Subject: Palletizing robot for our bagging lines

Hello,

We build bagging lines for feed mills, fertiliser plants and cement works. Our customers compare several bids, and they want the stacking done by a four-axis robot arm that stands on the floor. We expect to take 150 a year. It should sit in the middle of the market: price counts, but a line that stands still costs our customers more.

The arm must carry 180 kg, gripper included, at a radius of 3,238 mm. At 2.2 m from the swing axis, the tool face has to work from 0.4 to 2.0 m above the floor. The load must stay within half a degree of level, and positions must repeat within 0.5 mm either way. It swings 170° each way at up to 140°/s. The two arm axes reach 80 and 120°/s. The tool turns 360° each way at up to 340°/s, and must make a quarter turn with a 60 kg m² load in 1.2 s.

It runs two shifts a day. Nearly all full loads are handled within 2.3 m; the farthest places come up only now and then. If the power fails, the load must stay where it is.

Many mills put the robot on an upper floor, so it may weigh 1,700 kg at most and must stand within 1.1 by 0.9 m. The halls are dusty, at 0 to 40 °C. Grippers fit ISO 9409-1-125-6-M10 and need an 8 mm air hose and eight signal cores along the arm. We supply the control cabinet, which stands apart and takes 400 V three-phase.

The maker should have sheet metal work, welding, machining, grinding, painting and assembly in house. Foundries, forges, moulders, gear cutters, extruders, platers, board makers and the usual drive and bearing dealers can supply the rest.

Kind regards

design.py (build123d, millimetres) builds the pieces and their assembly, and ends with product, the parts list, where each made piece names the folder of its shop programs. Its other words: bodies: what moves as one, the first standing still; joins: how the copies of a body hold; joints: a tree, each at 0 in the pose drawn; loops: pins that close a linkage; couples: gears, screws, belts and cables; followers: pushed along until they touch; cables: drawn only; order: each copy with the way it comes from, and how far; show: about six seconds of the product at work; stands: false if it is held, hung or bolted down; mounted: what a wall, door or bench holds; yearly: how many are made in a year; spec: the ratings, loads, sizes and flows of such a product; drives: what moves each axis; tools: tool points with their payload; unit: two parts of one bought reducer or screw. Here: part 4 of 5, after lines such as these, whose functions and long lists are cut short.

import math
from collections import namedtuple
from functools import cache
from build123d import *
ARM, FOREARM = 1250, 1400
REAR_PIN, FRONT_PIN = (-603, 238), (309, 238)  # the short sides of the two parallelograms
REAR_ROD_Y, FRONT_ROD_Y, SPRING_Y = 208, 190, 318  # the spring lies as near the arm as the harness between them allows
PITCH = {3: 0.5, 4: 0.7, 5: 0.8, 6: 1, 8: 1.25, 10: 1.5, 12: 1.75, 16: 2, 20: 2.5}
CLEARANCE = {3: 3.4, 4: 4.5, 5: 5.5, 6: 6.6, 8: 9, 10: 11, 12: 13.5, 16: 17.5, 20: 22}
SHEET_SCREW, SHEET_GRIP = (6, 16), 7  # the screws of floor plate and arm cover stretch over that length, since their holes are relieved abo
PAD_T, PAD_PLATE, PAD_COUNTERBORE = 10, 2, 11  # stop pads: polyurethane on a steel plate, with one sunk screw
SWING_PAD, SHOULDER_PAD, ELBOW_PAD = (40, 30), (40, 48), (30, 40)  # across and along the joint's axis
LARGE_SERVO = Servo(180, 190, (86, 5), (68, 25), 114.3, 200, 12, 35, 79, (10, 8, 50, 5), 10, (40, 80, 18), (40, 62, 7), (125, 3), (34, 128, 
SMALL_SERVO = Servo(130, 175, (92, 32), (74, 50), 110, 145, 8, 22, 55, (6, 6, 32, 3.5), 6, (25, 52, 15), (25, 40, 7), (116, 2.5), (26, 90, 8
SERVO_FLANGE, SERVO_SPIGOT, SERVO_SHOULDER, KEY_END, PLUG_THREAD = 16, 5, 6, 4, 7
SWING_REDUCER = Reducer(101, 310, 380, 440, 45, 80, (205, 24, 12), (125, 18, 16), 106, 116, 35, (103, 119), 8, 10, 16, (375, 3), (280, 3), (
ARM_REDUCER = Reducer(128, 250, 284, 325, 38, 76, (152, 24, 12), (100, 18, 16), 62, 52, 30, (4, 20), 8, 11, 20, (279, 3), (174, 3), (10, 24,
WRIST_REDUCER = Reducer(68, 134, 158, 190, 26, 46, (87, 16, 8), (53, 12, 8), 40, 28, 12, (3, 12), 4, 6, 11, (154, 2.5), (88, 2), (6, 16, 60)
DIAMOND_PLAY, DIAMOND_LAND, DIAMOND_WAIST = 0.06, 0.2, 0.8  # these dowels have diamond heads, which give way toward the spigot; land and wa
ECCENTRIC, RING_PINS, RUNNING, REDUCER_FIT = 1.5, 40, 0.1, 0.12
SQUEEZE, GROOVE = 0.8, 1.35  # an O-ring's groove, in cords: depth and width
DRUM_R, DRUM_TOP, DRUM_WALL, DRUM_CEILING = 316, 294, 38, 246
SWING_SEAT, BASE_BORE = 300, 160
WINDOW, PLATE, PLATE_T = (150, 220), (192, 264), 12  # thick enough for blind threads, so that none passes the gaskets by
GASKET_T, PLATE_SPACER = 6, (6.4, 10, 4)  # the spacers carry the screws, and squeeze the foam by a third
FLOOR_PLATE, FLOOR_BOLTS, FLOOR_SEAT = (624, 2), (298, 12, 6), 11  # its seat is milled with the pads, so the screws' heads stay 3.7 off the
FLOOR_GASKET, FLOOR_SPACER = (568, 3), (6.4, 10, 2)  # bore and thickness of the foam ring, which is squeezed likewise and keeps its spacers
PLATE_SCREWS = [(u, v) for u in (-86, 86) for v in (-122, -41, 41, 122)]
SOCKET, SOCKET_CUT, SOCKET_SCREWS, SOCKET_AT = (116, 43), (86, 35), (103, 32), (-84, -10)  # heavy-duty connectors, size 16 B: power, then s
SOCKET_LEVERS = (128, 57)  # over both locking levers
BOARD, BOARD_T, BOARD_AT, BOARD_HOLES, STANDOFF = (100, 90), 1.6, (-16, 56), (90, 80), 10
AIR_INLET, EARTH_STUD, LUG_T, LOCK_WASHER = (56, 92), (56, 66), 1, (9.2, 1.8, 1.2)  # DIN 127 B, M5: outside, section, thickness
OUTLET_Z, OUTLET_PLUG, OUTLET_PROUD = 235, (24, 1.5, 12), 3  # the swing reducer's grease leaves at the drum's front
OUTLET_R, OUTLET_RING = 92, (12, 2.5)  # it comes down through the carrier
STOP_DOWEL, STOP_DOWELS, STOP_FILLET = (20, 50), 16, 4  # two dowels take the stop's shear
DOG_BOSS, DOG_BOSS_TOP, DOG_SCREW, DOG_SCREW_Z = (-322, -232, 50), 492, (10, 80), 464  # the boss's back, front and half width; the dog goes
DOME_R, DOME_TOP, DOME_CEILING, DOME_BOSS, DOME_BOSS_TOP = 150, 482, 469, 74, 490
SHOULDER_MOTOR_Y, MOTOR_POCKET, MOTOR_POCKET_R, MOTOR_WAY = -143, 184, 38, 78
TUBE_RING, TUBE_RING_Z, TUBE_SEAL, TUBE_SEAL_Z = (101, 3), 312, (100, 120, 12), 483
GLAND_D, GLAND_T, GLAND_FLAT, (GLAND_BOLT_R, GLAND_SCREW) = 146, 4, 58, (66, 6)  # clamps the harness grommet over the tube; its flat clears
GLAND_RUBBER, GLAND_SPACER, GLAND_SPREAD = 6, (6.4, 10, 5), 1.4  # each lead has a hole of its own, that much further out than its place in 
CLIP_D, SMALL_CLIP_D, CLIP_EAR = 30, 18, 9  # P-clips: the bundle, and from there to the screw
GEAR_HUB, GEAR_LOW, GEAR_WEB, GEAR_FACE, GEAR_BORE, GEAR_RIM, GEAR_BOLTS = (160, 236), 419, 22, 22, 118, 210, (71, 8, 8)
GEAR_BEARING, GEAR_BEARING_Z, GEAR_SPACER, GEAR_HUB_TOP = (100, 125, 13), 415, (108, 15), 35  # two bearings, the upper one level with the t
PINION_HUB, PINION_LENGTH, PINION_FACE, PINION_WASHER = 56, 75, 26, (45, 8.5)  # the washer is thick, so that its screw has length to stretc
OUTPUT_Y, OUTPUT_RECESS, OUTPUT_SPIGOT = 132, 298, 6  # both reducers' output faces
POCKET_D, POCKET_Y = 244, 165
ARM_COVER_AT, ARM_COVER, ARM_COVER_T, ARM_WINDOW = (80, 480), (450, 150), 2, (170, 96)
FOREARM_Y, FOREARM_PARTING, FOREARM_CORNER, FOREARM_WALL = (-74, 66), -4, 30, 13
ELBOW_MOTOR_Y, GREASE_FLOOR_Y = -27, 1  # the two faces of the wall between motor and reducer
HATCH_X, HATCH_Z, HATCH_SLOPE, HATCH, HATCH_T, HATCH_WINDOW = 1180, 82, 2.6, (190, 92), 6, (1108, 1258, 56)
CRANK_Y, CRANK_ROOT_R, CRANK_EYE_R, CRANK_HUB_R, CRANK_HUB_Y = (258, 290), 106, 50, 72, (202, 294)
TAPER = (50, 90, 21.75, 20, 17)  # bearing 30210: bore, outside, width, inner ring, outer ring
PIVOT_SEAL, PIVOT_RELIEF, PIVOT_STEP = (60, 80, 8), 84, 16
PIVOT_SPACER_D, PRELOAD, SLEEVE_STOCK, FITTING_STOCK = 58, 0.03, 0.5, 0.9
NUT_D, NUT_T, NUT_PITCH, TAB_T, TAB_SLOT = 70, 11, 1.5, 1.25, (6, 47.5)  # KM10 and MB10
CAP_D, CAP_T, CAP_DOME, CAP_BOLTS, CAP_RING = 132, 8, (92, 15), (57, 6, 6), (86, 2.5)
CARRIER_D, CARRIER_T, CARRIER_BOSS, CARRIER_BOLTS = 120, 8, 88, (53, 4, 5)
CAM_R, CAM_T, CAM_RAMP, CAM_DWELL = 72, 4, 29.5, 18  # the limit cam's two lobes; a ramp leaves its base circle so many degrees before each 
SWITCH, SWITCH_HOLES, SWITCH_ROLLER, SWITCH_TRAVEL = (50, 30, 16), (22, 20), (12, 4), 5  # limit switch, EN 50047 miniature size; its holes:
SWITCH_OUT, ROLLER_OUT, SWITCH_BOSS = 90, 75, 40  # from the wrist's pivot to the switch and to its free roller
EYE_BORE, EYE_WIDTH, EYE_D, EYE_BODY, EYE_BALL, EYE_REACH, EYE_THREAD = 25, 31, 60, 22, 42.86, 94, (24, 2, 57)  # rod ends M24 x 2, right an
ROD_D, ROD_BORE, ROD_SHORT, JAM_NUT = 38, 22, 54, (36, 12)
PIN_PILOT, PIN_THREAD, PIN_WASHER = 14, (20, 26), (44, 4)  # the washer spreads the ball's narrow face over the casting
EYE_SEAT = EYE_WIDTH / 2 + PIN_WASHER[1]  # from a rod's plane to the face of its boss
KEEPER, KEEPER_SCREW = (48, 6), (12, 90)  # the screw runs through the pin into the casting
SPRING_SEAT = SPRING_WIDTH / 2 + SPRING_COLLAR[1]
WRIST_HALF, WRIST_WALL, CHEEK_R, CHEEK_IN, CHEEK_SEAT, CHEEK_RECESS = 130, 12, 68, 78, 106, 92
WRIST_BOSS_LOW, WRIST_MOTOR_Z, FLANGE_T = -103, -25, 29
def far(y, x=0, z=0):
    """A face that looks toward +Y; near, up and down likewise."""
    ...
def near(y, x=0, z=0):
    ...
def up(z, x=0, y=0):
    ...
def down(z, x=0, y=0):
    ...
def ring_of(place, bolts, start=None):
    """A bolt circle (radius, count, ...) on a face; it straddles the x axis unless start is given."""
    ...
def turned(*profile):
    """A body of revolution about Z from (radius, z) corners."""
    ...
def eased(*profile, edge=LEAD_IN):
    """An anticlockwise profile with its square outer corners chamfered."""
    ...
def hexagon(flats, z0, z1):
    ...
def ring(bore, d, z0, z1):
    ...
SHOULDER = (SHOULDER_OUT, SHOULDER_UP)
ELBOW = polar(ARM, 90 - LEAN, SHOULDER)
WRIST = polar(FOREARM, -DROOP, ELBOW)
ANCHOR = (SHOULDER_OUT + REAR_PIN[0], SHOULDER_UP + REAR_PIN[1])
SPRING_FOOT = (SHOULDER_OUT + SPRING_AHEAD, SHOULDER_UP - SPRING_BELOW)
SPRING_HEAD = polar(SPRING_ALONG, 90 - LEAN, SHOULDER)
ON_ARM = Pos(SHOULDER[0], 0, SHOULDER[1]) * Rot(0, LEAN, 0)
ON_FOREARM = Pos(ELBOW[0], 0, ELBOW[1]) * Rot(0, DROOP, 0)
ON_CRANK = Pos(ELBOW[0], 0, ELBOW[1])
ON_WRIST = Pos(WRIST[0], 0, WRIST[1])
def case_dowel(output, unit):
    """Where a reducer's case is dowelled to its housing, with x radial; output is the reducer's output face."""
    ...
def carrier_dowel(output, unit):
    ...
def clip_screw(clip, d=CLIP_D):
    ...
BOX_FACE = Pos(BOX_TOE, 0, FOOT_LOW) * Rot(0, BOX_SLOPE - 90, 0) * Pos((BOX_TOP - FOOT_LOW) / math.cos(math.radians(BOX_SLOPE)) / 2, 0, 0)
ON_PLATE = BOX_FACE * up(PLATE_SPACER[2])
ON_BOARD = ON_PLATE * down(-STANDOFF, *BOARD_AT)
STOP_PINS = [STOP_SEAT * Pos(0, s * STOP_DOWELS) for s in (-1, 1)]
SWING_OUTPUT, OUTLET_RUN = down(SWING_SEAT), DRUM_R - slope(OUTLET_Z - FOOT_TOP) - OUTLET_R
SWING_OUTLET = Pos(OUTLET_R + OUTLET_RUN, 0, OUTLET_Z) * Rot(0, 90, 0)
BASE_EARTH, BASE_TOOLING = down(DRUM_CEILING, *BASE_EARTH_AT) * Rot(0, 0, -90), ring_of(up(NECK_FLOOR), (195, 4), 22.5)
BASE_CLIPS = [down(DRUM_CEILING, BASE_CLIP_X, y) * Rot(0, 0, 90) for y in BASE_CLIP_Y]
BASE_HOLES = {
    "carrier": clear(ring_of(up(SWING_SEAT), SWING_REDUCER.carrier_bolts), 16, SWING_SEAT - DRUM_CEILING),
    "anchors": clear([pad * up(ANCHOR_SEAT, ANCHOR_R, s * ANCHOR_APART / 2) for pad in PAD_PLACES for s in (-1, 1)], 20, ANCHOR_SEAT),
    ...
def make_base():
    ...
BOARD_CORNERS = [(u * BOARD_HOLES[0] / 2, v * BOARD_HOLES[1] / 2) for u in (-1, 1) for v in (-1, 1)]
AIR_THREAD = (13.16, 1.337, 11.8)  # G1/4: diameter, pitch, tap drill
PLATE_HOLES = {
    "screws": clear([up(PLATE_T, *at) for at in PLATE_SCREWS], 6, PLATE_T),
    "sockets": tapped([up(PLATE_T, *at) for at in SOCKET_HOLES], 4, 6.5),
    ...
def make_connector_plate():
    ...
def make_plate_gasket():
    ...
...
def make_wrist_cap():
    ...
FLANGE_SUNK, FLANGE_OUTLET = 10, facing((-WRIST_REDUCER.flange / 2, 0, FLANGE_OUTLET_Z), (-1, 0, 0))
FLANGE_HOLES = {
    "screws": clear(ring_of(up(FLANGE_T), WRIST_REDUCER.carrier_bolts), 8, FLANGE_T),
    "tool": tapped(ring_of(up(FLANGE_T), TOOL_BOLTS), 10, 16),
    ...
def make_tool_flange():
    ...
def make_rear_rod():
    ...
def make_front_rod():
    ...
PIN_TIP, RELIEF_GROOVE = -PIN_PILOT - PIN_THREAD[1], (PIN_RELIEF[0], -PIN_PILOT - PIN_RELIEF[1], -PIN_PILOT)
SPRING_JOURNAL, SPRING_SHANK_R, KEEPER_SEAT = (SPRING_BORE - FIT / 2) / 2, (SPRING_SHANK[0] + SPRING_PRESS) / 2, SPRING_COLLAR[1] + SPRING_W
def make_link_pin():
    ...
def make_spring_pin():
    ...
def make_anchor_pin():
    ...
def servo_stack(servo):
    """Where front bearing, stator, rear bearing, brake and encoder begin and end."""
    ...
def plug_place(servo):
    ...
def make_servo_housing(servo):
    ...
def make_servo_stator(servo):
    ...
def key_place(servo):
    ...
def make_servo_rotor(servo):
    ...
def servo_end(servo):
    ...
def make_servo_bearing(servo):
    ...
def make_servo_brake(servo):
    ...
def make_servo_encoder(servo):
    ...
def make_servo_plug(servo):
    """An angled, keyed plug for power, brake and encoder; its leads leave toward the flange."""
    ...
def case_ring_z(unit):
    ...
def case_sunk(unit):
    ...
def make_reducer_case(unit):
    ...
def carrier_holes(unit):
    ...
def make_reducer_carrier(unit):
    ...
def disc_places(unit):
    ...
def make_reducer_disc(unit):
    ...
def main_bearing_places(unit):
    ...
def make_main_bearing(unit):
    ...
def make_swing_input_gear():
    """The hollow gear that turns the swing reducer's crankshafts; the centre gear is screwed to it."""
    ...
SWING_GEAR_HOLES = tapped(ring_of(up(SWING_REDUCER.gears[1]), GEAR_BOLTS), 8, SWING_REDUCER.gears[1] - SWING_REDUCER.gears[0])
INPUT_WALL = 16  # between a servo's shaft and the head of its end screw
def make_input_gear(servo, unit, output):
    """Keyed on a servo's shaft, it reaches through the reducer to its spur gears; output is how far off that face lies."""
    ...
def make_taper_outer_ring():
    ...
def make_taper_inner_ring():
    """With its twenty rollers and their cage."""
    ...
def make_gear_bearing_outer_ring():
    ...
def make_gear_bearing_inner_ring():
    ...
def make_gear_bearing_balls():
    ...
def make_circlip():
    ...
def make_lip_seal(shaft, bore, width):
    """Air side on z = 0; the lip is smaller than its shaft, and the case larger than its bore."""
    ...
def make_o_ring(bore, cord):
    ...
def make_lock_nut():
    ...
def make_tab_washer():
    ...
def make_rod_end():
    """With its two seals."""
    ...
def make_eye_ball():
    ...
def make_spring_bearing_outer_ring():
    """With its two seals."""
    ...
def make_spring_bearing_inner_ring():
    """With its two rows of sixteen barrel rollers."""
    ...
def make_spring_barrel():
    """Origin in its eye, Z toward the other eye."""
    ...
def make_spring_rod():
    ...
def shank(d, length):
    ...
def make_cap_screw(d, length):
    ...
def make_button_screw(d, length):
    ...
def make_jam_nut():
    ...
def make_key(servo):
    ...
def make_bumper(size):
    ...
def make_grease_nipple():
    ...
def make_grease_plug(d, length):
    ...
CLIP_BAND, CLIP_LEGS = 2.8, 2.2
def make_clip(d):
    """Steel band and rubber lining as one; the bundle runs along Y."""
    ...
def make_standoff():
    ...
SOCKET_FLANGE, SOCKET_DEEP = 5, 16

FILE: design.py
SOCKET_GASKET_T, SOCKET_FOOT = 1.5, 6.5  # the gasket goes round each screw, where a foot limits its squeeze
POWER_INSERT, SIGNAL_INSERT = [*((u, 7, 4, (2, 2)) for u in (-24, -8, 8)), (24, 4.5, 1.6, (2, 6))], (0, 4.8, 1.6, (12, 6))


def make_cable_socket(*modules):
    """Each module of the insert: its place, its contacts' pitch and diameter, and their columns and rows."""
    with BuildPart() as socket:
        with BuildSketch():
            RectangleRounded(*SOCKET, 4)
            with GridLocations(*SOCKET_SCREWS, 2, 2):
                Circle(CLEARANCE[4] / 2, mode=Mode.SUBTRACT)
        extrude(amount=SOCKET_FLANGE)
        with BuildSketch():
            RectangleRounded(SOCKET_CUT[0] + 7, SOCKET[1], 4)
            RectangleRounded(*SOCKET_CUT, 3, mode=Mode.SUBTRACT)
        extrude(amount=18)
        with BuildSketch():
            Rectangle(*SOCKET)
            with GridLocations(*SOCKET_SCREWS, 2, 2):
                Circle(SOCKET_FOOT / 2, mode=Mode.SUBTRACT)
        extrude(amount=SQUEEZE * SOCKET_GASKET_T, mode=Mode.SUBTRACT)
        with BuildSketch(Plane.XY.offset(-SOCKET_DEEP)):
            RectangleRounded(SOCKET_CUT[0] - 2, SOCKET_CUT[1] - 2, 3)
        extrude(amount=SOCKET_DEEP + 14)
        for u, pitch, d, count in modules:
            with Locations(up(14, u)), GridLocations(pitch, pitch, *count):
                Hole(d / 2, 8)
        with BuildSketch(Plane.XY.offset(9)):  # two locking levers, each on a pair of pegs
            RectangleRounded(*SOCKET_LEVERS, 4)
            RectangleRounded(SOCKET_LEVERS[0] - 8, SOCKET_LEVERS[1] - 5, 2, mode=Mode.SUBTRACT)
            Rectangle(40, SOCKET_LEVERS[1], mode=Mode.SUBTRACT)
        extrude(amount=14)
        add([face(s * (SOCKET[1] / 2 - 1), u, 13) * ring(0, 6, 0, 7) for face, s in ((near, -1), (far, 1)) for u in (-28, 28)])
    return socket.part


def make_socket_gasket():
    with BuildPart() as gasket:
        with BuildSketch():
            RectangleRounded(*SOCKET, 4)
            RectangleRounded(*SOCKET_CUT, 3, mode=Mode.SUBTRACT)
            with GridLocations(*SOCKET_SCREWS, 2, 2):
                Circle(SOCKET_FOOT / 2, mode=Mode.SUBTRACT)
        extrude(amount=SOCKET_GASKET_T)
    return gasket.part


UNION_DEEP = 24


def make_air_union():
    """A bulkhead union that takes an 8 mm tube on each side."""
    with BuildPart() as union:
        add([turned((0, -UNION_DEEP), (5.75, -UNION_DEEP), (5.75, -7), (AIR_THREAD[0] / 2, -7), (AIR_THREAD[0] / 2, 0), (7, 0), (7, 7), (0, 7)), hexagon(17, 0, 4)])
        add(ring(0, 8, -UNION_DEEP, 7), mode=Mode.SUBTRACT)
    return union.part


def make_gripper_socket():
    with BuildPart() as socket:
        add([turned(*shank(16, 15), (0, 0)), hexagon(19, 0, 4)])
        add(ring(8.4, 12, -5, 4), mode=Mode.SUBTRACT)
        with Locations(up(4)), PolarLocations(2.75, 7):
            Hole(0.45, 5)
    return socket.part


PLUNGER_D, PLUNGER_IN, SWITCH_GLAND = 8, 4, 8  # the plunger's collar lies that far inside; the lead leaves by a gland of that length


def make_limit_switch():
    """Its plunger looks along -X, and its lead leaves along +X."""
    forward = Rot(0, 90, 0)
    with BuildPart() as switch:
        with BuildSketch(Plane.XY.offset(-SWITCH[2] / 2)):
            RectangleRounded(*SWITCH[:2], 2, align=(Align.MIN, Align.CENTER))
            with Locations((SWITCH_HOLES[0], 0)), GridLocations(0, SWITCH_HOLES[1], 1, 2):
                Circle(CLEARANCE[4] / 2, mode=Mode.SUBTRACT)
        extrude(amount=SWITCH[2])
        add(forward * ring(0, 10, SWITCH[0], SWITCH[0] + SWITCH_GLAND))
        add([forward * ring(0, PLUNGER_D + RUNNING, 0, PLUNGER_IN), forward * ring(0, PLUNGER_D + 2 + RUNNING, PLUNGER_IN, PLUNGER_IN + 6 + SWITCH_TRAVEL)], mode=Mode.SUBTRACT)
    return switch.part


def make_limit_plunger():
    """With its roller."""
    roller = ROLLER_OUT - SWITCH_OUT
    with BuildPart() as plunger:
        add([Rot(0, 90, 0) * ring(0, PLUNGER_D, roller - 2, PLUNGER_IN), Rot(0, 90, 0) * ring(0, PLUNGER_D + 2, PLUNGER_IN, PLUNGER_IN + 6)])
        with Locations(far(0, roller)):
            Cylinder(SWITCH_ROLLER[0] / 2, SWITCH_ROLLER[1])
    return plunger.part


def make_earth_lug():
    with BuildPart() as lug:
        with BuildSketch():
            Circle(6)
            Rectangle(6, 22, align=(Align.CENTER, Align.MAX))
            Circle(2.65, mode=Mode.SUBTRACT)
        extrude(amount=LUG_T)
        with Locations(near(-10, 0, 3.3)):
            add(ring(0, 6.4, 0, 13))
    return lug.part


def make_dowel(d, length):
    with BuildPart() as dowel:
        add(turned(*eased((0, 0), (d / 2, 0), (d / 2, length), (0, length), edge=d / 10)))
    return dowel.part


def make_diamond_pin(d, length):
    """Its upper half is pressed into a reducer. The head below bears on two lands, at +Y and -Y, and is relieved along X."""
    head, land, waist = (d - DIAMOND_PLAY) / 2, DIAMOND_LAND * d / 2, DIAMOND_WAIST * d / 2
    with BuildPart() as pin:
        add(turned(*eased((0, 0), (head, 0), (head, length / 2), (d / 2, length / 2), (d / 2, length), (0, length), edge=d / 10)))
        with BuildSketch():
            Circle(d)
            Polygon((waist, 0), (land, head), (-land, head), (-waist, 0), (-land, -head), (land, -head), align=None, mode=Mode.SUBTRACT)
        extrude(amount=length / 2, mode=Mode.SUBTRACT)
    return pin.part


def make_plain_ring(bore, d, thickness):
    with BuildPart() as washer:
        add(ring(bore, d, 0, thickness))
    return washer.part


def make_lock_washer():
    d, section, thickness = LOCK_WASHER
    with BuildPart() as washer:
        add(ring(d - 2 * section, d, 0, thickness))
        with Locations(Pos(d / 2, 0, thickness / 2) * Rot(30, 0, 0)):
            Box(d / 2, 0.4, 4 * thickness, mode=Mode.SUBTRACT)
    return washer.part


# ================================================================ where the copies stand
def along(start, end, y):
    """A frame at start with Z toward end, in the plane at y."""
    return Pos(start[0], y, start[1]) * Rot(0, math.degrees(math.atan2(end[0] - start[0], end[1] - start[1])), 0)


def shifted(point, by):
    return point[0] + by[0], point[1] + by[1]


def heads(frame, holes, over=0):
    """Screws in a group of holes, that far over the holes' face."""
    return [frame * at * up(over) for at in holes.places]


def face_ring_place(face, o_ring, way=-1):
    return face * up(way * (SQUEEZE - 0.5) * o_ring[1])


def case_screws(case, unit):
    return ring_of(case * up(-unit.flange_from - case_sunk(unit)), unit.case_bolts)


def taper_places(frame, backs):
    return [frame * near(backs[0] + TAPER[2]), frame * far(backs[1] - TAPER[2])]


FLOOR = Location()
TOOL_SEAT = ON_WRIST * WRIST_OUTPUT
ARM_CASES = [far(OUTPUT_Y, *SHOULDER), ON_FOREARM * far(OUTPUT_Y)]
ARM_CARRIERS = [ON_ARM * far(OUTPUT_Y, 0, z) for z in ARM_AXES.values()]
SERVOS, WRIST_SERVO = [SWING_MOTOR, SHOULDER_MOTOR, ON_FOREARM * ELBOW_MOTOR], ON_WRIST * WRIST_MOTOR
ON_PINION = SWING_MOTOR * up(-SERVO_SHOULDER - PINION_LENGTH)
ON_CRANK_SHAFT, ON_WRIST_SHAFT = ON_ARM * far(POCKET_Y, 0, ARM), ON_WRIST * far(-CHEEK_SEAT)
NUT_SEATS = [ON_CRANK_SHAFT * up(CRANK_NUT - PRELOAD), ON_WRIST_SHAFT * up(WRIST_NUT - PRELOAD)]
TAPERS = taper_places(ON_CRANK, CRANK_BACKS) + taper_places(ON_WRIST, WRIST_BACKS)
CONES = [at * up(-PRELOAD * (k % 2)) for k, at in enumerate(TAPERS)]  # the nut draws each pivot's second inner ring in by the preload
PIVOT_SEALS = [ON_CRANK * far(CRANK_HUB_Y[0] + 1), ON_WRIST * far(FOREARM_Y[0] + 1), ON_FOREARM * TIP_FACE * down(CARRIER_T - 2)]
CRANK_REAR, CRANK_FRONT, WRIST_EAR = shifted(ELBOW, REAR_PIN), shifted(ELBOW, FRONT_PIN), shifted(WRIST, FRONT_PIN)
RODS = [(along(ANCHOR, CRANK_REAR, REAR_ROD_Y), ARM), (along(CRANK_FRONT, WRIST_EAR, FRONT_ROD_Y), FOREARM)]
PIN_FACES = [ANCHOR_FACE, ON_CRANK * CRANK_PIN_FACES["rear"], ON_CRANK * CRANK_PIN_FACES["front"], ON_WRIST * WRIST_PIN_FACE]
SPRING_FACES = [ON_ARM * SPRING_HEAD_FACE, SPRING_FOOT_FACE]
BALLS, SPRING_EYES = [face * up(EYE_SEAT) * Rot(90, 0, 0) for face in PIN_FACES], [face * up(SPRING_SEAT) for face in SPRING_FACES]
CLIPS = [TURRET_CLIP, *(ON_ARM * at for at in ARM_CLIP_PLACES), ON_FOREARM * FOREARM_CLIP, ON_ARM * LOOP_CLIP, *BASE_CLIPS, ON_ARM * POCKET_CLIP]
SMALL_CLIPS = [ON_WRIST * WRIST_CLIP, ON_FOREARM * TIP_CLIP]
CLIP_SCREWS = [*(clip_screw(at) for at in CLIPS), *(clip_screw(at, SMALL_CLIP_D) for at in SMALL_CLIPS)]
BUMPERS = [*(ON_STOP * at for at in STOP_BUMPERS), *(ON_ARM * at for at in BLOCK_BUMPERS), *(ON_FOREARM * at for at in LUG_BUMPERS)]
DOWELS = [case_dowel(SWING_OUTPUT, SWING_REDUCER), carrier_dowel(SWING_OUTPUT, SWING_REDUCER),
          *(at for case, carrier in zip(ARM_CASES, ARM_CARRIERS) for at in (case_dowel(case, ARM_REDUCER), carrier_dowel(carrier, ARM_REDUCER)))]
WRIST_DOWELS = [case_dowel(TOOL_SEAT, WRIST_REDUCER), carrier_dowel(TOOL_SEAT, WRIST_REDUCER)]
PORTS = [SWING_PORTS, SHOULDER_PORTS, [ON_FOREARM * at for at in ELBOW_PORTS], [ON_WRIST * at for at in WRIST_PORTS]]  # fill and vent of each drive
PLUGS = [*(pair[1] for pair in PORTS), *(ON_ARM * at for at in ARM_DRAINS), ON_ARM * ELBOW_OUTLET, *BASE_TOOLING, TOOL_SEAT * FLANGE_OUTLET, *(ON_FOREARM * at for at in FOREARM_TOOLING)]
ON_FOREARM_PLATE = ON_FOREARM * ON_HATCH * up(FLOOR_SPACER[2])
COVER_SPACERS = [*BASE_HOLES["floor"].places, *heads(ON_ARM, ARM_HOLES["cover"]), *heads(ON_FOREARM, FOREARM_HOLES["hatch"])]
EARTHS = [ON_PLATE * down(0, *EARTH_STUD) * Rot(0, 0, 180), BASE_EARTH, ON_ARM * ARM_EARTH]
UNIONS = [ON_PLATE * up(PLATE_T, *AIR_INLET), ON_FOREARM * GRIPPER_AIR]
SOCKETS = [ON_PLATE * up(PLATE_T, 0, v) for v in SOCKET_AT]

if __name__ == "__main__":
    servo_housing, servo_stator, servo_rotor = make_servo_housing(LARGE_SERVO), make_servo_stator(LARGE_SERVO), make_servo_rotor(LARGE_SERVO)
    servo_bearing, servo_brake, servo_encoder = make_servo_bearing(LARGE_SERVO), make_servo_brake(LARGE_SERVO), make_servo_encoder(LARGE_SERVO)
    servo_seal, servo_ring, servo_plug, servo_key = make_lip_seal(*LARGE_SERVO.seal), make_o_ring(*LARGE_SERVO.face_ring), make_servo_plug(LARGE_SERVO), make_key(LARGE_SERVO)
    small_bearing = make_servo_bearing(SMALL_SERVO)
    swing_disc, arm_disc, wrist_disc = (make_reducer_disc(unit) for unit in (SWING_REDUCER, ARM_REDUCER, WRIST_REDUCER))
    swing_bearing, arm_bearing, wrist_bearing = (make_main_bearing(unit) for unit in (SWING_REDUCER, ARM_REDUCER, WRIST_REDUCER))
    swing_seal, arm_seal, wrist_seal = (make_lip_seal(unit.carrier, unit.carrier + 10, unit.seal - 1) for unit in (SWING_REDUCER, ARM_REDUCER, WRIST_REDUCER))
    arm_case, arm_carrier = make_reducer_case(ARM_REDUCER), make_reducer_carrier(ARM_REDUCER)
    arm_case_ring, arm_face_ring = make_o_ring(*ARM_REDUCER.case_ring), make_o_ring(*ARM_REDUCER.face_ring)
    taper_outer, taper_inner, pivot_seal = make_taper_outer_ring(), make_taper_inner_ring(), make_lip_seal(*PIVOT_SEAL)
    lock_nut, tab_washer, wrist_cap, link_pin = make_lock_nut(), make_tab_washer(), make_wrist_cap(), make_link_pin()
    rod_end, eye_ball, jam_nut, clip = make_rod_end(), make_eye_ball(), make_jam_nut(), make_clip(CLIP_D)
    swing_bumper, shoulder_bumper, bumper = (make_bumper(size) for size in (SWING_PAD, SHOULDER_PAD, ELBOW_PAD))
    stop_dowel, reducer_dowel, wrist_dowel = make_dowel(*STOP_DOWEL), make_diamond_pin(*ARM_REDUCER.dowel[:2]), make_diamond_pin(*WRIST_REDUCER.dowel[:2])
    gear_outer, gear_inner, gear_balls = make_gear_bearing_outer_ring(), make_gear_bearing_inner_ring(), make_gear_bearing_balls()
    spring_outer, spring_inner, spring_keeper = make_spring_bearing_outer_ring(), make_spring_bearing_inner_ring(), make_spring_keeper()
    slot_grommet, small_clip, gland_spacer = make_slot_grommet(), make_clip(SMALL_CLIP_D), make_plain_ring(*GLAND_SPACER)
    nipple, plug, standoff, air_union = make_grease_nipple(), make_grease_plug(10, 8), make_standoff(), make_air_union()
    spring_pin, pin_washer, spacer, floor_spacer = make_spring_pin(), make_plain_ring(EYE_BORE, *PIN_WASHER), make_plain_ring(*PLATE_SPACER), make_plain_ring(*FLOOR_SPACER)
    earth_lug, lock_washer, lead_grommet, socket_gasket = make_earth_lug(), make_lock_washer(), make_lead_grommet(), make_socket_gasket()
    cap_screw, button_screw = cache(make_cap_screw), cache(make_button_screw)

    assembly = Compound(children=[
        FLOOR * make_base(),  # Base-1
        FLOOR * make_turret(),  # Turret-1
        ON_ARM * make_lower_arm(),  # Lower arm-1
        ON_FOREARM * make_forearm(),  # Forearm-1
        ON_CRANK * make_bell_crank(),  # Bell crank-1
        ON_WRIST * make_wrist(),  # Wrist-1
        TOOL_SEAT * make_tool_flange(),  # Tool flange-1

        BOX_FACE * make_plate_gasket(),  # Plate gasket-1
        *[BOX_FACE * Pos(*at) * spacer for at in PLATE_SCREWS],  # Plate spacer
        ON_PLATE * make_connector_plate(),  # Connector plate-1
        *[ON_PLATE * up(PLATE_T, *at) * button_screw(6, 25) for at in PLATE_SCREWS],  # Plate screw
        up(FLOOR_SEAT - FLOOR_SPACER[2]) * make_floor_gasket(),  # Floor gasket-1
        *[at * floor_spacer for at in COVER_SPACERS],  # Cover spacer
        down(FLOOR_SEAT - FLOOR_SPACER[2]) * make_floor_plate(),  # Floor plate-1
        *[at * button_screw(*SHEET_SCREW) for at in heads(FLOOR, BASE_HOLES["floor"], FLOOR_SPACER[2] + FLOOR_PLATE[1])],  # Floor plate screw
        *[at * socket_gasket for at in SOCKETS],  # Socket gasket
        SOCKETS[0] * make_cable_socket(*POWER_INSERT),  # Cable socket-1
        SOCKETS[1] * make_cable_socket(SIGNAL_INSERT),  # Signal socket-1
        *[at * cap_screw(4, 10) for at in heads(ON_PLATE, PLATE_HOLES["sockets"], SOCKET_FLANGE)],  # Socket screw
        *[at * air_union for at in UNIONS],  # Air union
        *[at * earth_lug for at in EARTHS],  # Earth lug
        *[at * up(LUG_T) * lock_washer for at in EARTHS],  # Earth lock washer
        *[at * up(LUG_T + LOCK_WASHER[2]) * cap_screw(5, 8) for at in EARTHS],  # Earth screw
        *[ON_BOARD * up(-STANDOFF, *at) * standoff for at in BOARD_CORNERS],  # Standoff
        ON_BOARD * make_battery_board(),  # Battery board-1
        *[ON_BOARD * up(BOARD_T, *at) * cap_screw(3, 6) for at in BOARD_CORNERS],  # Board screw
        ON_STOP * make_swing_stop(),  # Swing stop-1
        *[at * up(-STOP_DOWEL[1] / 2) * stop_dowel for at in STOP_PINS],  # Stop dowel
        *[at * cap_screw(16, 50) for at in heads(ON_STOP, STOP_HOLES["screws"])],  # Stop screw
        DOG_SEAT * make_swing_dog(),  # Swing dog-1
        DOG_SCREW_SEAT * cap_screw(*DOG_SCREW),  # Dog screw-1
        *[at * swing_bumper for at in BUMPERS[:2]],  # Swing bumper
        *[at * shoulder_bumper for at in BUMPERS[2:4]],  # Shoulder bumper
        *[at * bumper for at in BUMPERS[4:]],  # Bumper
        *[at * up(PAD_PLATE) * button_screw(6, 12) for at in BUMPERS],  # Bumper screw
        *[at * up(-ARM_REDUCER.dowel[1] / 2) * reducer_dowel for at in DOWELS],  # Reducer dowel
        *[at * up(-WRIST_REDUCER.dowel[1] / 2) * wrist_dowel for at in WRIST_DOWELS],  # Wrist dowel

        SWING_OUTPUT * make_reducer_case(SWING_REDUCER),  # Swing reducer case-1
        SWING_OUTPUT * make_reducer_carrier(SWING_REDUCER),  # Swing reducer carrier-1
        *[SWING_OUTPUT * at * swing_disc for at in disc_places(SWING_REDUCER)],  # Swing reducer disc
        *[SWING_OUTPUT * at * swing_bearing for at in main_bearing_places(SWING_REDUCER)],  # Swing main bearing
        SWING_OUTPUT * down(-SWING_REDUCER.stand) * swing_seal,  # Swing reducer seal-1
        ON_GEAR * up(SWING_SEAT) * make_swing_input_gear(),  # Swing input gear-1
        SWING_OUTPUT * up(case_ring_z(SWING_REDUCER)) * make_o_ring(*SWING_REDUCER.case_ring),  # Swing case O-ring-1
        face_ring_place(SWING_OUTPUT, SWING_REDUCER.face_ring) * make_o_ring(*SWING_REDUCER.face_ring),  # Swing face O-ring-1
        *[at * cap_screw(12, 55) for at in case_screws(SWING_OUTPUT, SWING_REDUCER)],  # Swing case screw
        *[at * cap_screw(16, 70) for at in ring_of(down(DRUM_CEILING + 2), SWING_REDUCER.carrier_bolts)],  # Swing carrier screw
        up(SWING_SEAT) * make_cable_tube(),  # Cable tube-1
        up(DOME_BOSS_TOP) * make_harness_grommet(),  # Harness grommet-1
        *[at * gland_spacer for at in TURRET_HOLES["gland"].places],  # Gland spacer
        up(DOME_BOSS_TOP + GLAND_SPACER[2]) * make_gland_plate(),  # Gland plate-1
        *[at * button_screw(6, 16) for at in heads(FLOOR, TURRET_HOLES["gland"], GLAND_SPACER[2] + GLAND_T)],  # Gland screw
        face_ring_place(SWING_OUTPUT * Pos(OUTLET_R, 0), OUTLET_RING) * make_o_ring(*OUTLET_RING),  # Outlet O-ring-1
        SWING_OUTLET * up(OUTLET_PROUD) * make_grease_plug(OUTLET_PLUG[0], OUTLET_PLUG[2]),  # Outlet plug-1
        up(TUBE_RING_Z) * make_o_ring(*TUBE_RING),  # Tube O-ring-1
        *[at * cap_screw(6, 20) for at in heads(up(SWING_SEAT), TUBE_HOLES["screws"])],  # Tube screw
        down(TUBE_SEAL_Z) * make_lip_seal(*TUBE_SEAL),  # Tube seal-1
        *[up(z) * gear_outer for z in GEAR_BEARINGS],  # Gear bearing outer ring
        *[up(z) * gear_inner for z in GEAR_BEARINGS],  # Gear bearing inner ring
        *[up(z) * gear_balls for z in GEAR_BEARINGS],  # Gear bearing balls
        up(GEAR_BEARING_Z + GEAR_BEARING[2]) * make_gear_spacer(),  # Gear spacer-1
        up(CIRCLIP_Z) * make_circlip(),  # Circlip-1
        ON_GEAR * up(GEAR_LOW) * make_centre_gear(),  # Centre gear-1
        *[at * cap_screw(8, 50) for at in heads(ON_GEAR * up(GEAR_LOW), GEAR_HOLES["screws"])],  # Gear screw
        ON_PINION * make_swing_pinion(),  # Swing pinion-1
        ON_PINION * down(0) * make_pinion_washer(),  # Pinion washer-1
        ON_PINION * down(-PINION_WASHER[1]) * cap_screw(10, 30),  # Pinion screw-1

        *[at * servo_housing for at in SERVOS],  # Servo housing
        *[at * servo_stator for at in SERVOS],  # Servo stator
        *[at * servo_rotor for at in SERVOS],  # Servo rotor
        *[at * up(z) * servo_bearing for at in SERVOS for z, _ in servo_stack(LARGE_SERVO)[0:3:2]],  # Servo bearing
        *[at * servo_brake for at in SERVOS],  # Servo brake
        *[at * servo_encoder for at in SERVOS],  # Servo encoder
        *[at * down(LARGE_SERVO.seal[2] - SERVO_SPIGOT) * servo_seal for at in SERVOS],  # Servo seal
        *[face_ring_place(at, LARGE_SERVO.face_ring, 1) * servo_ring for at in SERVOS],  # Servo O-ring
        *[at * servo_plug for at in SERVOS],  # Servo plug
        *[at * key_place(LARGE_SERVO) * servo_key for at in SERVOS],  # Servo key
        *[at * cap_screw(12, 30) for servo in SERVOS for at in ring_of(servo * up(SERVO_FLANGE), (LARGE_SERVO.circle / 2, 4))],  # Servo screw

        *[at * arm_case for at in ARM_CASES],  # Arm reducer case
        *[at * arm_carrier for at in ARM_CARRIERS],  # Arm reducer carrier
        *[carrier * at * arm_disc for carrier in ARM_CARRIERS for at in disc_places(ARM_REDUCER)],  # Arm reducer disc
        *[case * at * arm_bearing for case in ARM_CASES for at in main_bearing_places(ARM_REDUCER)],  # Arm main bearing
        *[at * down(-ARM_REDUCER.stand) * arm_seal for at in ARM_CASES],  # Arm reducer seal
        *[at * up(case_ring_z(ARM_REDUCER)) * arm_case_ring for at in ARM_CASES],  # Arm case O-ring
        *[face_ring_place(at, ARM_REDUCER.face_ring) * arm_face_ring for at in ARM_CARRIERS],  # Arm face O-ring
        *[at * cap_screw(12, 60) for case in ARM_CASES for at in case_screws(case, ARM_REDUCER)],  # Arm case screw
        *[at * cap_screw(16, 55) for at in heads(ON_ARM, ARM_HOLES["carriers"])],  # Arm carrier screw
        SERVOS[1] * make_input_gear(LARGE_SERVO, ARM_REDUCER, OUTPUT_Y - SHOULDER_MOTOR_Y),  # Shoulder input gear-1
        SERVOS[2] * make_input_gear(LARGE_SERVO, ARM_REDUCER, OUTPUT_Y - ELBOW_MOTOR_Y),  # Elbow input gear-1
        *[at * down(-LARGE_SERVO.shaft_length - 2 - INPUT_WALL) * cap_screw(10, 40) for at in SERVOS[1:]],  # Input gear screw

        WRIST_SERVO * make_servo_housing(SMALL_SERVO),  # Wrist servo housing-1
        WRIST_SERVO * make_servo_stator(SMALL_SERVO),  # Wrist servo stator-1
        WRIST_SERVO * make_servo_rotor(SMALL_SERVO),  # Wrist servo rotor-1
        *[WRIST_SERVO * up(z) * small_bearing for z, _ in servo_stack(SMALL_SERVO)[0:3:2]],  # Wrist servo bearing
        WRIST_SERVO * make_servo_brake(SMALL_SERVO),  # Wrist servo brake-1
        WRIST_SERVO * make_servo_encoder(SMALL_SERVO),  # Wrist servo encoder-1
        WRIST_SERVO * down(SMALL_SERVO.seal[2] - SERVO_SPIGOT) * make_lip_seal(*SMALL_SERVO.seal),  # Wrist servo seal-1
        face_ring_place(WRIST_SERVO, SMALL_SERVO.face_ring, 1) * make_o_ring(*SMALL_SERVO.face_ring),  # Wrist servo O-ring-1
        WRIST_SERVO * make_servo_plug(SMALL_SERVO),  # Wrist servo plug-1
        WRIST_SERVO * key_place(SMALL_SERVO) * make_key(SMALL_SERVO),  # Wrist servo key-1
        *[at * cap_screw(8, 30) for at in ring_of(WRIST_SERVO * up(SERVO_FLANGE), (SMALL_SERVO.circle / 2, 4))],  # Wrist servo screw
        TOOL_SEAT * make_reducer_case(WRIST_REDUCER),  # Wrist reducer case-1
        TOOL_SEAT * make_reducer_carrier(WRIST_REDUCER),  # Wrist reducer carrier-1
        *[TOOL_SEAT * at * wrist_disc for at in disc_places(WRIST_REDUCER)],  # Wrist reducer disc
        *[TOOL_SEAT * at * wrist_bearing for at in main_bearing_places(WRIST_REDUCER)],  # Wrist main bearing
        TOOL_SEAT * down(-WRIST_REDUCER.stand) * wrist_seal,  # Wrist reducer seal-1
        TOOL_SEAT * up(case_ring_z(WRIST_REDUCER)) * make_o_ring(*WRIST_REDUCER.case_ring),  # Wrist case O-ring-1
        face_ring_place(TOOL_SEAT, WRIST_REDUCER.face_ring) * make_o_ring(*WRIST_REDUCER.face_ring),  # Wrist face O-ring-1
        *[at * cap_screw(8, 25) for at in case_screws(TOOL_SEAT, WRIST_REDUCER)],  # Wrist case screw
        *[at * cap_screw(8, 30) for at in heads(TOOL_SEAT, FLANGE_HOLES["screws"], -FLANGE_SUNK)],  # Flange screw
        WRIST_SERVO * make_input_gear(SMALL_SERVO, WRIST_REDUCER, WRIST_MOTOR_Z - WRIST_OUTPUT.position.Z),  # Wrist input gear-1
        WRIST_SERVO * down(-SMALL_SERVO.shaft_length - 2 - INPUT_WALL) * cap_screw(6, 30),  # Wrist gear screw-1

        ON_CRANK_SHAFT * make_crank_shaft(),  # Crank shaft-1
        *[at * cap_screw(12, 35) for at in heads(ON_CRANK_SHAFT, CRANK_SHAFT_HOLES["screws"])],  # Crank shaft screw
        ON_CRANK * far(CRANK_BACKS[0] + TAPER[2]) * make_crank_sleeve(),  # Crank sleeve-1
        ON_CRANK * far(CRANK_BACKS[0] + TAPER[3]) * make_crank_spacer(),  # Crank spacer-1
        ON_CRANK * CRANK_FACE * make_crank_cap(),  # Crank cap-1
        ON_CRANK * CRANK_FACE * up(sum(CAP_GROOVE[1:]) / 2) * make_o_ring(*CAP_RING),  # Cap O-ring-1
        *[at * cap_screw(6, 20) for at in heads(ON_CRANK * CRANK_FACE, CAP_HOLES["screws"])],  # Cap screw
        ON_WRIST_SHAFT * make_wrist_shaft(),  # Wrist shaft-1
        *[at * cap_screw(6, 20) for at in heads(ON_WRIST_SHAFT, WRIST_SHAFT_HOLES["screws"])],  # Wrist shaft screw
        ON_WRIST * far(WRIST_BACKS[0] + TAPER[2]) * make_wrist_sleeve(),  # Wrist sleeve-1
        ON_WRIST * far(WRIST_BACKS[0] + TAPER[3]) * make_wrist_spacer(),  # Wrist spacer-1
        ON_WRIST * far(WRIST_BACKS[1] - PRELOAD) * make_wrist_collar(),  # Wrist collar-1
        ON_FOREARM * TIP_FACE * make_seal_carrier(),  # Seal carrier-1
        ON_FOREARM * TIP_FACE * down(CARRIER_T) * make_limit_cam(),  # Limit cam-1
        *[at * button_screw(5, 16) for at in heads(ON_FOREARM * TIP_FACE, CARRIER_HOLES["screws"], CAM_T)],  # Seal carrier screw
        ON_WRIST * ON_SWITCH * make_limit_switch(),  # Limit switch-1
        ON_WRIST * ON_SWITCH * make_limit_plunger(),  # Limit switch plunger-1
        *[at * cap_screw(4, 25) for at in heads(ON_WRIST, WRIST_HOLES["switch"], SWITCH[2])],  # Switch screw
        *[ON_WRIST * face * wrist_cap for face in (near(-WRIST_HALF), far(WRIST_HALF))],  # Wrist cap
        *[at * taper_outer for at in TAPERS],  # Taper outer ring
        *[at * taper_inner for at in CONES],  # Taper inner ring
        *[at * pivot_seal for at in PIVOT_SEALS],  # Pivot seal
        *[at * tab_washer for at in NUT_SEATS],  # Tab washer
        *[at * up(TAB_T) * lock_nut for at in NUT_SEATS],  # Lock nut

        RODS[0][0] * make_rear_rod(),  # Rear rod-1
        RODS[1][0] * make_front_rod(),  # Front rod-1
        *[rod * Rot(0, 180, 0) * rod_end for rod, _ in RODS],  # Rod end
        *[rod * down(ROD_SHORT) * jam_nut for rod, _ in RODS],  # Jam nut
        *[at * eye_ball for at in BALLS[0:4:2]],  # Rod end ball
        *[rod * up(centres) * rod_end for rod, centres in RODS],  # Left rod end
        *[rod * up(centres - ROD_SHORT) * jam_nut for rod, centres in RODS],  # Left jam nut
        *[at * eye_ball for at in BALLS[1:4:2]],  # Left rod end ball
        along(SPRING_HEAD, SPRING_FOOT, SPRING_Y) * make_spring_barrel(),  # Gas spring barrel-1
        along(SPRING_FOOT, SPRING_HEAD, SPRING_Y) * make_spring_rod(),  # Gas spring rod-1
        *[at * spring_outer for at in SPRING_EYES],  # Spring bearing outer ring
        *[at * spring_inner for at in SPRING_EYES],  # Spring bearing inner ring
        ANCHOR_FACE * make_anchor_pin(),  # Anchor pin-1
        *[at * link_pin for at in PIN_FACES[1:]],  # Link pin
        *[at * spring_pin for at in SPRING_FACES],  # Spring pin
        *[at * up(KEEPER_SEAT) * spring_keeper for at in SPRING_FACES],  # Spring keeper
        *[at * up(KEEPER_SEAT + KEEPER[1]) * cap_screw(*KEEPER_SCREW) for at in SPRING_FACES],  # Keeper screw
        *[at * pin_washer for at in PIN_FACES],  # Pin washer

        ON_ARM * ON_ARM_COVER * make_arm_gasket(),  # Arm gasket-1
        ON_ARM * ON_ARM_COVER * up(FLOOR_SPACER[2]) * make_arm_cover(),  # Arm cover-1
        *[at * button_screw(*SHEET_SCREW) for at in heads(ON_ARM, ARM_HOLES["cover"], FLOOR_SPACER[2] + ARM_COVER_T)],  # Cover screw
        ON_FOREARM * ON_HATCH * make_forearm_gasket(),  # Forearm gasket-1
        ON_FOREARM_PLATE * make_forearm_plate(),  # Forearm plate-1
        *[at * button_screw(5, 16) for at in heads(ON_FOREARM, FOREARM_HOLES["hatch"], FLOOR_SPACER[2] + HATCH_T)],  # Forearm plate screw
        ON_FOREARM * GRIPPER_SIGNALS * make_gripper_socket(),  # Gripper socket-1
        *[at * slot_grommet for at in (ON_ARM * ARM_SLOT, ON_FOREARM * FOREARM_SLOT, ON_ARM * ARM_ENTRY)],  # Slot grommet
        *[at * lead_grommet for at in (SHOULDER_LEADS, ON_FOREARM * ELBOW_LEADS)],  # Lead grommet
        ON_FOREARM * ON_LEAD_OPENING * make_window_grommet(),  # Window grommet-1
        *[at * clip for at in CLIPS],  # Cable clip
        *[at * small_clip for at in SMALL_CLIPS],  # Wrist clip
        *[at * up(CLIP_LEGS) * button_screw(6, 12) for at in CLIP_SCREWS],  # Clip screw
        *[pair[0] * nipple for pair in PORTS],  # Grease nipple
        *[at * plug for at in PLUGS],  # Grease plug
    ])


# ================================================================ the product
def some(name, first, last=None):
    return [f"{name}-{k}" for k in range(first, (last or first) + 1)]


def nth(name, k, count):
    """The k-th set of so many copies."""
    return some(name, (k - 1) * count + 1, k * count)


def one(*names, k=1):
    return [f"{name}-{k}" for name in names]


def point(frame, *at):
    return [round(v, 2) for v in (frame * Pos(*at) if at else frame).position]


def way(frame, *direction):
    return [round(v, 4) for v in (frame * Pos(*(direction or (0, 0, 1)))).position - frame.position]


def thread(male, d, pitch, start, end):
    return {"male": male, "d": d, "pitch": pitch, "from": list(start), "to": list(end)}


def threads(*groups):
    return [thread(False, h.tap, h.pitch, point(at), point(at, 0, 0, 3 * h.pitch - h.depth)) for h in groups for at in h.places]


def nut_thread(z):
    return [thread(True, TAPER[0], NUT_PITCH, (0, 0, nut_relief(z)[2]), (0, 0, z + SHAFT_END))]


def made(name, material, finish, **more):
    return {name: {"folder": name.lower().replace(" ", "_"), "material": material, "finish": finish, **more}}


def unit(bought, material, finish, parts):
    """The parts of one bought unit: name and grams, and what differs."""
    return {name: {"bought": bought, "material": material, "finish": finish, "grams": grams, **(more[0] if more else {})} for name, grams, *more in parts}


def coupling(servo, male):
    return {"threads": [thread(male, servo.plug[0] - 6, 1, point(plug_place(servo)), point(plug_place(servo), 0, 0, PLUG_THREAD))]}


def servo_parts(name, bought, servo, grams):
    steel = {"material": "steel", "finish": "bright steel"}
    return unit(bought, "aluminium", BLACK, [
        (f"{name} housing", grams[0], coupling(servo, True)), (f"{name} stator", grams[1], {"material": "steel and copper", "finish": "copper"}), (f"{name} rotor", grams[2], steel | {"threads": threads(servo_end(servo))}),
        (f"{name} bearing", grams[3], steel), (f"{name} brake", grams[4], steel), (f"{name} encoder", 150, {"material": "plastic", "finish": "green plastic"}), (f"{name} seal", 15, RUBBER)])


def reducer_parts(name, bought, size, grams, gears, finish="bright steel"):
    return unit(bought, "steel", "bright steel", [
        (f"{name} reducer case", grams[0], {"finish": finish}), (f"{name} reducer carrier", grams[1], {"threads": threads(*carrier_holes(size).values())}), (f"{name} reducer disc", grams[2]),
        (f"{name} main bearing", grams[3]), (f"{name} reducer seal", grams[4], RUBBER), *gears])


def standard(size, *names, finish="blackened steel"):
    return {name: {"bought": size, "finish": finish} for name in names}


def o_rings(sizes):
    return {name: {"bought": "ORING {}x{}".format(*size)} for name, size in sizes.items()}


ORANGE, BLACK, GRAPHITE = "#ee7c34 paint", "#262626 paint", "#323234 paint"
RUBBER = {"material": "rubber NBR", "finish": "black rubber"}

# The upper end of the rear rod and the wrist's end of the front rod are tapped left-hand; the made rods' threads are listed without their hand
EYE_STUD, LEFT = thread(True, *EYE_THREAD[:2], (0, 0, -EYE_REACH), (0, 0, EYE_THREAD[2] - EYE_REACH)), {"hand": "left"}
PIN_STUD = [thread(True, PIN_THREAD[0], PITCH[PIN_THREAD[0]], (0, 0, PIN_TIP), (0, 0, RELIEF_GROOVE[1]))]
PIECES = {
    **made("Base", "ductile iron", GRAPHITE),
    **made("Turret", "ductile iron", ORANGE, threads=threads(TURRET_HOLES["anchor pin"])),
    **made("Lower arm", "ductile iron", ORANGE),
    **made("Forearm", "aluminium A356", ORANGE),
    **made("Bell crank", "ductile iron", ORANGE, threads=threads(CRANK_HOLES["pins"])),
    **made("Wrist", "aluminium A356", ORANGE, threads=threads(WRIST_HOLES["pin"])),
    **made("Tool flange", "steel C45", "blackened steel"),
    **made("Plate gasket", "foam", "black rubber"),  # closed-cell EPDM
    **made("Floor gasket", "foam", "black rubber"),
    **made("Arm gasket", "foam", "black rubber"),
    **made("Forearm gasket", "foam", "black rubber"),
    **made("Floor plate", "steel DC01", GRAPHITE),
    **made("Connector plate", "mild steel S235", GRAPHITE),
    **made("Battery board", "FR4", "green"),
    **made("Swing stop", "alloy steel 42CrMo4", "blackened steel"),
    **made("Swing dog", "structural steel S355", "blackened steel"),
    **made("Cable tube", "steel C45", "bright steel"),
    **made("Harness grommet", "rubber NBR", "black rubber"),
    **made("Lead grommet", "rubber NBR", "black rubber"),  # these three are moulded, since stock grommets are for sheet and don't span a cast wall
    **made("Slot grommet", "rubber NBR", "black rubber"),
    **made("Window grommet", "rubber NBR", "black rubber"),
    **made("Gland plate", "mild steel S235", ORANGE),
    **made("Gear spacer", "steel C45", "bright steel"),
    **made("Centre gear", "case-hardening steel 16MnCr5", "bright steel"),
    **made("Swing pinion", "case-hardening steel 16MnCr5", "bright steel"),
    **made("Pinion washer", "steel C45", "bright steel"),
    **made("Crank shaft", "alloy steel 42CrMo4", "bright steel", threads=nut_thread(CRANK_NUT)),
    **made("Crank sleeve", "steel C45", "bright steel"),
    **made("Crank spacer", "steel C45", "bright steel"),
    **made("Crank cap", "aluminium 6061-T6", ORANGE),
    **made("Wrist shaft", "alloy steel 42CrMo4", "bright steel", threads=nut_thread(WRIST_NUT)),
    **made("Wrist sleeve", "steel C45", "bright steel"),
    **made("Wrist spacer", "steel C45", "bright steel"),
    **made("Wrist collar", "steel C45", "bright steel"),
    **made("Seal carrier", "aluminium 6061-T6", ORANGE),
    **made("Limit cam", "mild steel S235", "blackened steel"),
    **made("Wrist cap", "aluminium 6061-T6", ORANGE),
    **made("Rear rod", "structural steel S355", BLACK),
    **made("Front rod", "structural steel S355", BLACK),
    **made("Anchor pin", "alloy steel 42CrMo4", "blackened steel", threads=PIN_STUD),
    **made("Link pin", "alloy steel 42CrMo4", "blackened steel", threads=PIN_STUD),
    **made("Spring pin", "alloy steel 42CrMo4", "blackened steel"),
    **made("Spring keeper", "steel C45", "blackened steel"),
    **made("Arm cover", "steel DC01", ORANGE),
    **made("Forearm plate", "aluminium 5052-H32", ORANGE),

    **servo_parts("Servo", "AC servo motor, 180 frame, 400 V 5.5 kW, 35 N m, 87.5 N m peak, 3000 rpm top, 24 V brake 72 N m, absolute encoder, PTC thermal protector", LARGE_SERVO, (7500, 8200, 5400, 370, 2000)),
    **servo_parts("Wrist servo", "AC servo motor, 130 frame, 400 V 2 kW, 9.5 N m, 28.5 N m peak, 3500 rpm top, 24 V brake 20 N m, absolute encoder, PTC thermal protector", SMALL_SERVO, (2900, 3200, 2100, 130, 1000)),
    **unit("angled hybrid servo plug with coupling nut, keyed, 630 V 40 A", "zinc", BLACK, [("Servo plug", 210, coupling(LARGE_SERVO, False))]),
    **unit("angled hybrid servo plug with coupling nut, keyed, 630 V 20 A", "zinc", BLACK, [("Wrist servo plug", 110, coupling(SMALL_SERVO, False))]),
    **reducer_parts("Swing", "hollow cycloidal reducer, 320C size, 3136 N m", SWING_REDUCER, (31000, 24500, 9300, 2100, 150), [("Swing input gear", 1000, {"threads": threads(SWING_GEAR_HOLES)})]),
    **reducer_parts("Arm", "cycloidal reducer, 500N size, 4900 N m", ARM_REDUCER, (15500, 18700, 9500, 1900, 110), [("Shoulder input gear", 2200), ("Elbow input gear", 1400)]),
    **reducer_parts("Wrist", "cycloidal reducer, 40E size, 412 N m", WRIST_REDUCER, (3100, 2850, 1300, 360, 30), [("Wrist input gear", 450)], "blackened steel"),
    **unit("parallel key DIN6885 A 10 x 8 x 50, steel C45", "steel C45", "bright steel", [("Servo key", 30)]),
    **unit("parallel key DIN6885 A 6 x 6 x 32, steel C45", "steel C45", "bright steel", [("Wrist servo key", 8.7)]),
    **unit("diamond locating pin, shank 10 m6 x 12, head 9.94 x 12, hardened and ground", "bearing steel 100Cr6", "ground steel", [("Reducer dowel", 12)]),
    **unit("diamond locating pin, shank 6 m6 x 8, head 5.94 x 8, hardened and ground", "bearing steel 100Cr6", "ground steel", [("Wrist dowel", 2.9)]),
    **unit("thin section bearing 100 x 125 x 13, radial, 18.3 kN", "bearing steel", "ground steel", [("Gear bearing outer ring", 142), ("Gear bearing inner ring", 127), ("Gear bearing balls", 38, {"finish": "brass"})]),
    **unit("shaft circlip DIN 471 100 x 3, groove 96.5 x 3.15", "spring steel", "blackened steel", [("Circlip", 51)]),
    **unit("taper roller bearing 30210, 50 x 90 x 21.75", "bearing steel 100Cr6", "ground steel", [("Taper outer ring", 178), ("Taper inner ring", 362)]),
    **unit("rotary shaft seal 60 x 80 x 8, type A, nbr", "rubber NBR", "black rubber", [("Pivot seal", 39)]),
    **unit("rotary shaft seal 100 x 120 x 12, type A, nbr", "rubber NBR", "black rubber", [("Tube seal", 91)]),
    **unit("slotted lock nut DIN 981 KM10, M50 x 1.5", "steel", "bright steel", [("Lock nut", 140, {"threads": [thread(False, TAPER[0], NUT_PITCH, (0, 0, 0), (0, 0, NUT_T))]})]),
    **unit("tab washer DIN 5406 MB10", "steel", "bright steel", [("Tab washer", 16)]),
    **unit("rod end M24 x 2, male, right-hand, bore 25, sealed on both sides, 68 kN", "steel", "blackened steel", [("Rod end", 481, {"threads": [EYE_STUD]}), ("Rod end ball", 169)]),
    **unit("rod end M24 x 2, male, left-hand, bore 25, sealed on both sides, 68 kN", "steel", "blackened steel", [("Left rod end", 481, {"threads": [EYE_STUD | LEFT]}), ("Left rod end ball", 169)]),
    **unit("thin nut DIN 439 M24 x 2, left-hand", "steel", "blackened steel", [("Left jam nut", 60, {"threads": [thread(False, *EYE_THREAD[:2], (0, 0, 0), (0, 0, JAM_NUT[1])) | LEFT]})]),
    **unit("nitrogen gas spring with fill and bleed valve, 17.2 kN rising to 19.5 kN, stroke 240, eyes with sealed spherical roller bearings 40 x 80 x 28", "steel", BLACK,
           [("Gas spring barrel", 17100), ("Gas spring rod", 6550), ("Spring bearing outer ring", 270, {"finish": "blackened steel"}), ("Spring bearing inner ring", 300, {"finish": "ground steel"})]),
    **unit("miniature safety limit switch 50 x 30 x 16, sprung cross-roller plunger, two NC contacts that open at 1.5 mm, travel 5, 24 V 3 A, IP67", "zinc", BLACK,
           [("Limit switch", 110), ("Limit switch plunger", 12, {"material": "steel", "finish": "bright steel"})]),
    **unit("black polyurethane stop pad 40 x 30 x 10, 95 Shore A, on a steel plate, for one M6 screw, 60 kN", "steel and polyurethane", "black plastic", [("Swing bumper", 29)]),
    **unit("polyurethane stop pad 48 x 40 x 10, 95 Shore A, on a steel plate, for one M6 screw, 95 kN", "steel and polyurethane", "#ee7c34 plastic", [("Shoulder bumper", 47)]),
    **unit("polyurethane stop pad 40 x 30 x 10, 95 Shore A, on a steel plate, for one M6 screw, 60 kN", "steel and polyurethane", "#ee7c34 plastic", [("Bumper", 29)]),
    **unit("cone-head grease nipple, M10 x 1", "zinc steel", "zinc steel", [("Grease nipple", 6.1, {"threads": [thread(True, 10, 1, (0, 0, -5.5), (0, 0, 0))]})]),
    **unit("taper screw plug DIN906 M10x1, steel, hexagon socket 5", "mild steel S235", "zinc steel", [("Grease plug", 4, {"threads": [thread(True, 10, 1, (0, 0, -8), (0, 0, 0))]})]),
    **unit("taper screw plug DIN906 M24x1.5, steel, hexagon socket 12", "mild steel S235", "blackened steel",
           [("Outlet plug", 37, {"threads": [thread(True, *OUTLET_PLUG[:2], (0, 0, -OUTLET_PLUG[2]), (0, 0, 0))]})]),
    **unit("rubber-lined harness clamp, 18 mm, one screw M6", "zinc steel", "zinc steel", [("Wrist clip", 14)]),
    **unit("rubber-lined harness clamp, 30 mm, one screw M6", "zinc steel", "zinc steel", [("Cable clip", 21)]),
    **unit("brass board pillar M3, 10 high, with a 6 mm stud", "brass", "brass",
           [("Standoff", 2.2, {"threads": [thread(True, 3, 0.5, (0, 0, 0), (0, 0, -6)), thread(False, 3, 0.5, (0, 0, STANDOFF), (0, 0, STANDOFF - 6))]})]),
    **unit("heavy-duty bulkhead connector, size 16 B, two levers, modular insert 12 x 40 A 830 V, 12 x 10 A and earth, IP65", "aluminium and polycarbonate", GRAPHITE, [("Cable socket", 290)]),
    **unit("heavy-duty bulkhead connector, size 16 B, two levers, 72 poles, 250 V 10 A, coded against the power plug, IP65", "aluminium and polycarbonate", GRAPHITE, [("Signal socket", 290)]),
    **unit("flange gasket for a size 16 B housing, 1.5 thick, nbr", "rubber NBR", "black rubber", [("Socket gasket", 3.3)]),
    **unit("bulkhead push-in union G1/4, 8 mm tube both sides, 10 bar", "brass", "nickel", [("Air union", 28, {"threads": [thread(True, *AIR_THREAD[:2], (0, 0, 0), (0, 0, -7))]})]),
    **unit("circular connector M12 A, 8 pins, panel socket, M16 x 1.5, 30 V, 2 A", "brass", "nickel", [("Gripper socket", 21, {"threads": [thread(True, 16, 1.5, (0, 0, 0), (0, 0, -15))]})]),
    **unit("tubular cable lug, 6 mm2, for M5", "copper", "tin", [("Earth lug", 3)]),
    **unit("spring lock washer M5, DIN 127 B, 5.1 x 9.2 x 1.2", "zinc steel", "zinc steel", [("Earth lock washer", 0.4)]),
    **unit("steel spacer ring 6.4 x 10 x 4", "zinc steel", "zinc steel", [("Plate spacer", 1.5)]),
    **unit("steel spacer ring 6.4 x 10 x 2", "zinc steel", "zinc steel", [("Cover spacer", 0.7)]),
    **unit("steel spacer ring 6.4 x 10 x 5", "zinc steel", "zinc steel", [("Gland spacer", 1.8)]),
    **o_rings({"Swing case O-ring": SWING_REDUCER.case_ring, "Swing face O-ring": SWING_REDUCER.face_ring, "Tube O-ring": TUBE_RING, "Servo O-ring": LARGE_SERVO.face_ring, "Arm case O-ring": ARM_REDUCER.case_ring,
               "Arm face O-ring": ARM_REDUCER.face_ring, "Wrist servo O-ring": SMALL_SERVO.face_ring, "Wrist case O-ring": WRIST_REDUCER.case_ring, "Wrist face O-ring": WRIST_REDUCER.face_ring, "Cap O-ring": CAP_RING,
               "Outlet O-ring": OUTLET_RING}),
    **standard("ISO4035 M24x2", "Jam nut"),
    **standard("ISO7089 M24", "Pin washer"),
    **standard("ISO2338 20x50", "Stop dowel", finish="ground steel"),
    **standard("ISO4762 M3x6", "Board screw"),
    **standard("ISO4762 M4x10", "Socket screw"),
    **standard("ISO4762 M4x25", "Switch screw"),
    **standard("ISO4762 M5x8", "Earth screw", finish="zinc steel"),
    **standard("ISO4762 M6x20", "Tube screw", "Cap screw", "Wrist shaft screw"),
    **standard("ISO4762 M6x30", "Wrist gear screw"),
    **standard("ISO4762 M8x25", "Wrist case screw"),
    **standard("ISO4762 M8x30", "Wrist servo screw", "Flange screw"),
    **standard("ISO4762 M8x50", "Gear screw"),
    **standard("ISO4762 M10x30", "Pinion screw"),
    **standard("ISO4762 M10x40", "Input gear screw"),
    **standard("ISO4762 M10x80", "Dog screw"),
    **standard("ISO4762 M12x30", "Servo screw"),
    **standard("ISO4762 M12x35", "Crank shaft screw"),
    **standard("ISO4762 M12x55", "Swing case screw"),
    **standard("ISO4762 M12x60", "Arm case screw"),
    **standard("ISO4762 M12x90", "Keeper screw"),
    **standard("ISO4762 M16x50", "Stop screw"),
    **standard("ISO4762 M16x55", "Arm carrier screw"),
    **standard("ISO4762 M16x70", "Swing carrier screw"),
    **standard("ISO7380 M5x16", "Seal carrier screw", "Forearm plate screw"),
    **standard("ISO7380 M6x12", "Clip screw", "Bumper screw"),
    **standard("ISO7380 M6x16", "Gland screw", "Cover screw", "Floor plate screw"),
    **standard("ISO7380 M6x25", "Plate screw"),
}


def servo_fixed(name, k=1):
    return one(*(f"{name} {part}" for part in ("housing", "stator", "brake", "encoder", "seal")), k=k) + nth(f"{name} bearing", k, 2)


def servo_mounted(name, k=1):
    return servo_fixed(name, k) + one(f"{name} O-ring", f"{name} plug", k=k) + nth(f"{name} screw", k, 4)


def case_side(name, k=1):
    return one(f"{name} reducer case", f"{name} reducer seal", k=k) + nth(f"{name} main bearing", k, 2)


def carrier_side(name, k=1):
    return one(f"{name} reducer carrier", k=k) + nth(f"{name} reducer disc", k, 2)


def rod_parts(name, k):
    return one(name) + one("Rod end", "Jam nut", "Left rod end", "Left jam nut", k=k)


SWING_CASE, SWING_CARRIER, ARM_CASE, ARM_CARRIER, WRIST_CASE, WRIST_CARRIER = (bolts[1] for size in (SWING_REDUCER, ARM_REDUCER, WRIST_REDUCER) for bolts in (size.case_bolts, size.carrier_bolts))
BODIES = {
    "base": one("Base"),
    "turret": [*one("Turret", "Swing dog", "Dog screw", "Tube seal", "Swing case O-ring", "Arm case O-ring", "Anchor pin", "Pin washer", "Rod end ball", "Cable clip", "Clip screw", "Lead grommet", "Harness grommet", "Gland plate"),
               *one("Spring pin", "Spring bearing inner ring", "Spring keeper", "Keeper screw", k=2), *case_side("Swing"), *case_side("Arm"), *servo_mounted("Servo", 1), *servo_mounted("Servo", 2),
               *nth("Swing case screw", 1, SWING_CASE), *nth("Arm case screw", 1, ARM_CASE), "Reducer dowel-1", "Reducer dowel-3",
               *some("Gland spacer", 1, len(GLAND_SCREWS)), *some("Gland screw", 1, len(GLAND_SCREWS)), *some("Grease nipple", 1, 2), *some("Grease plug", 1, 2)],
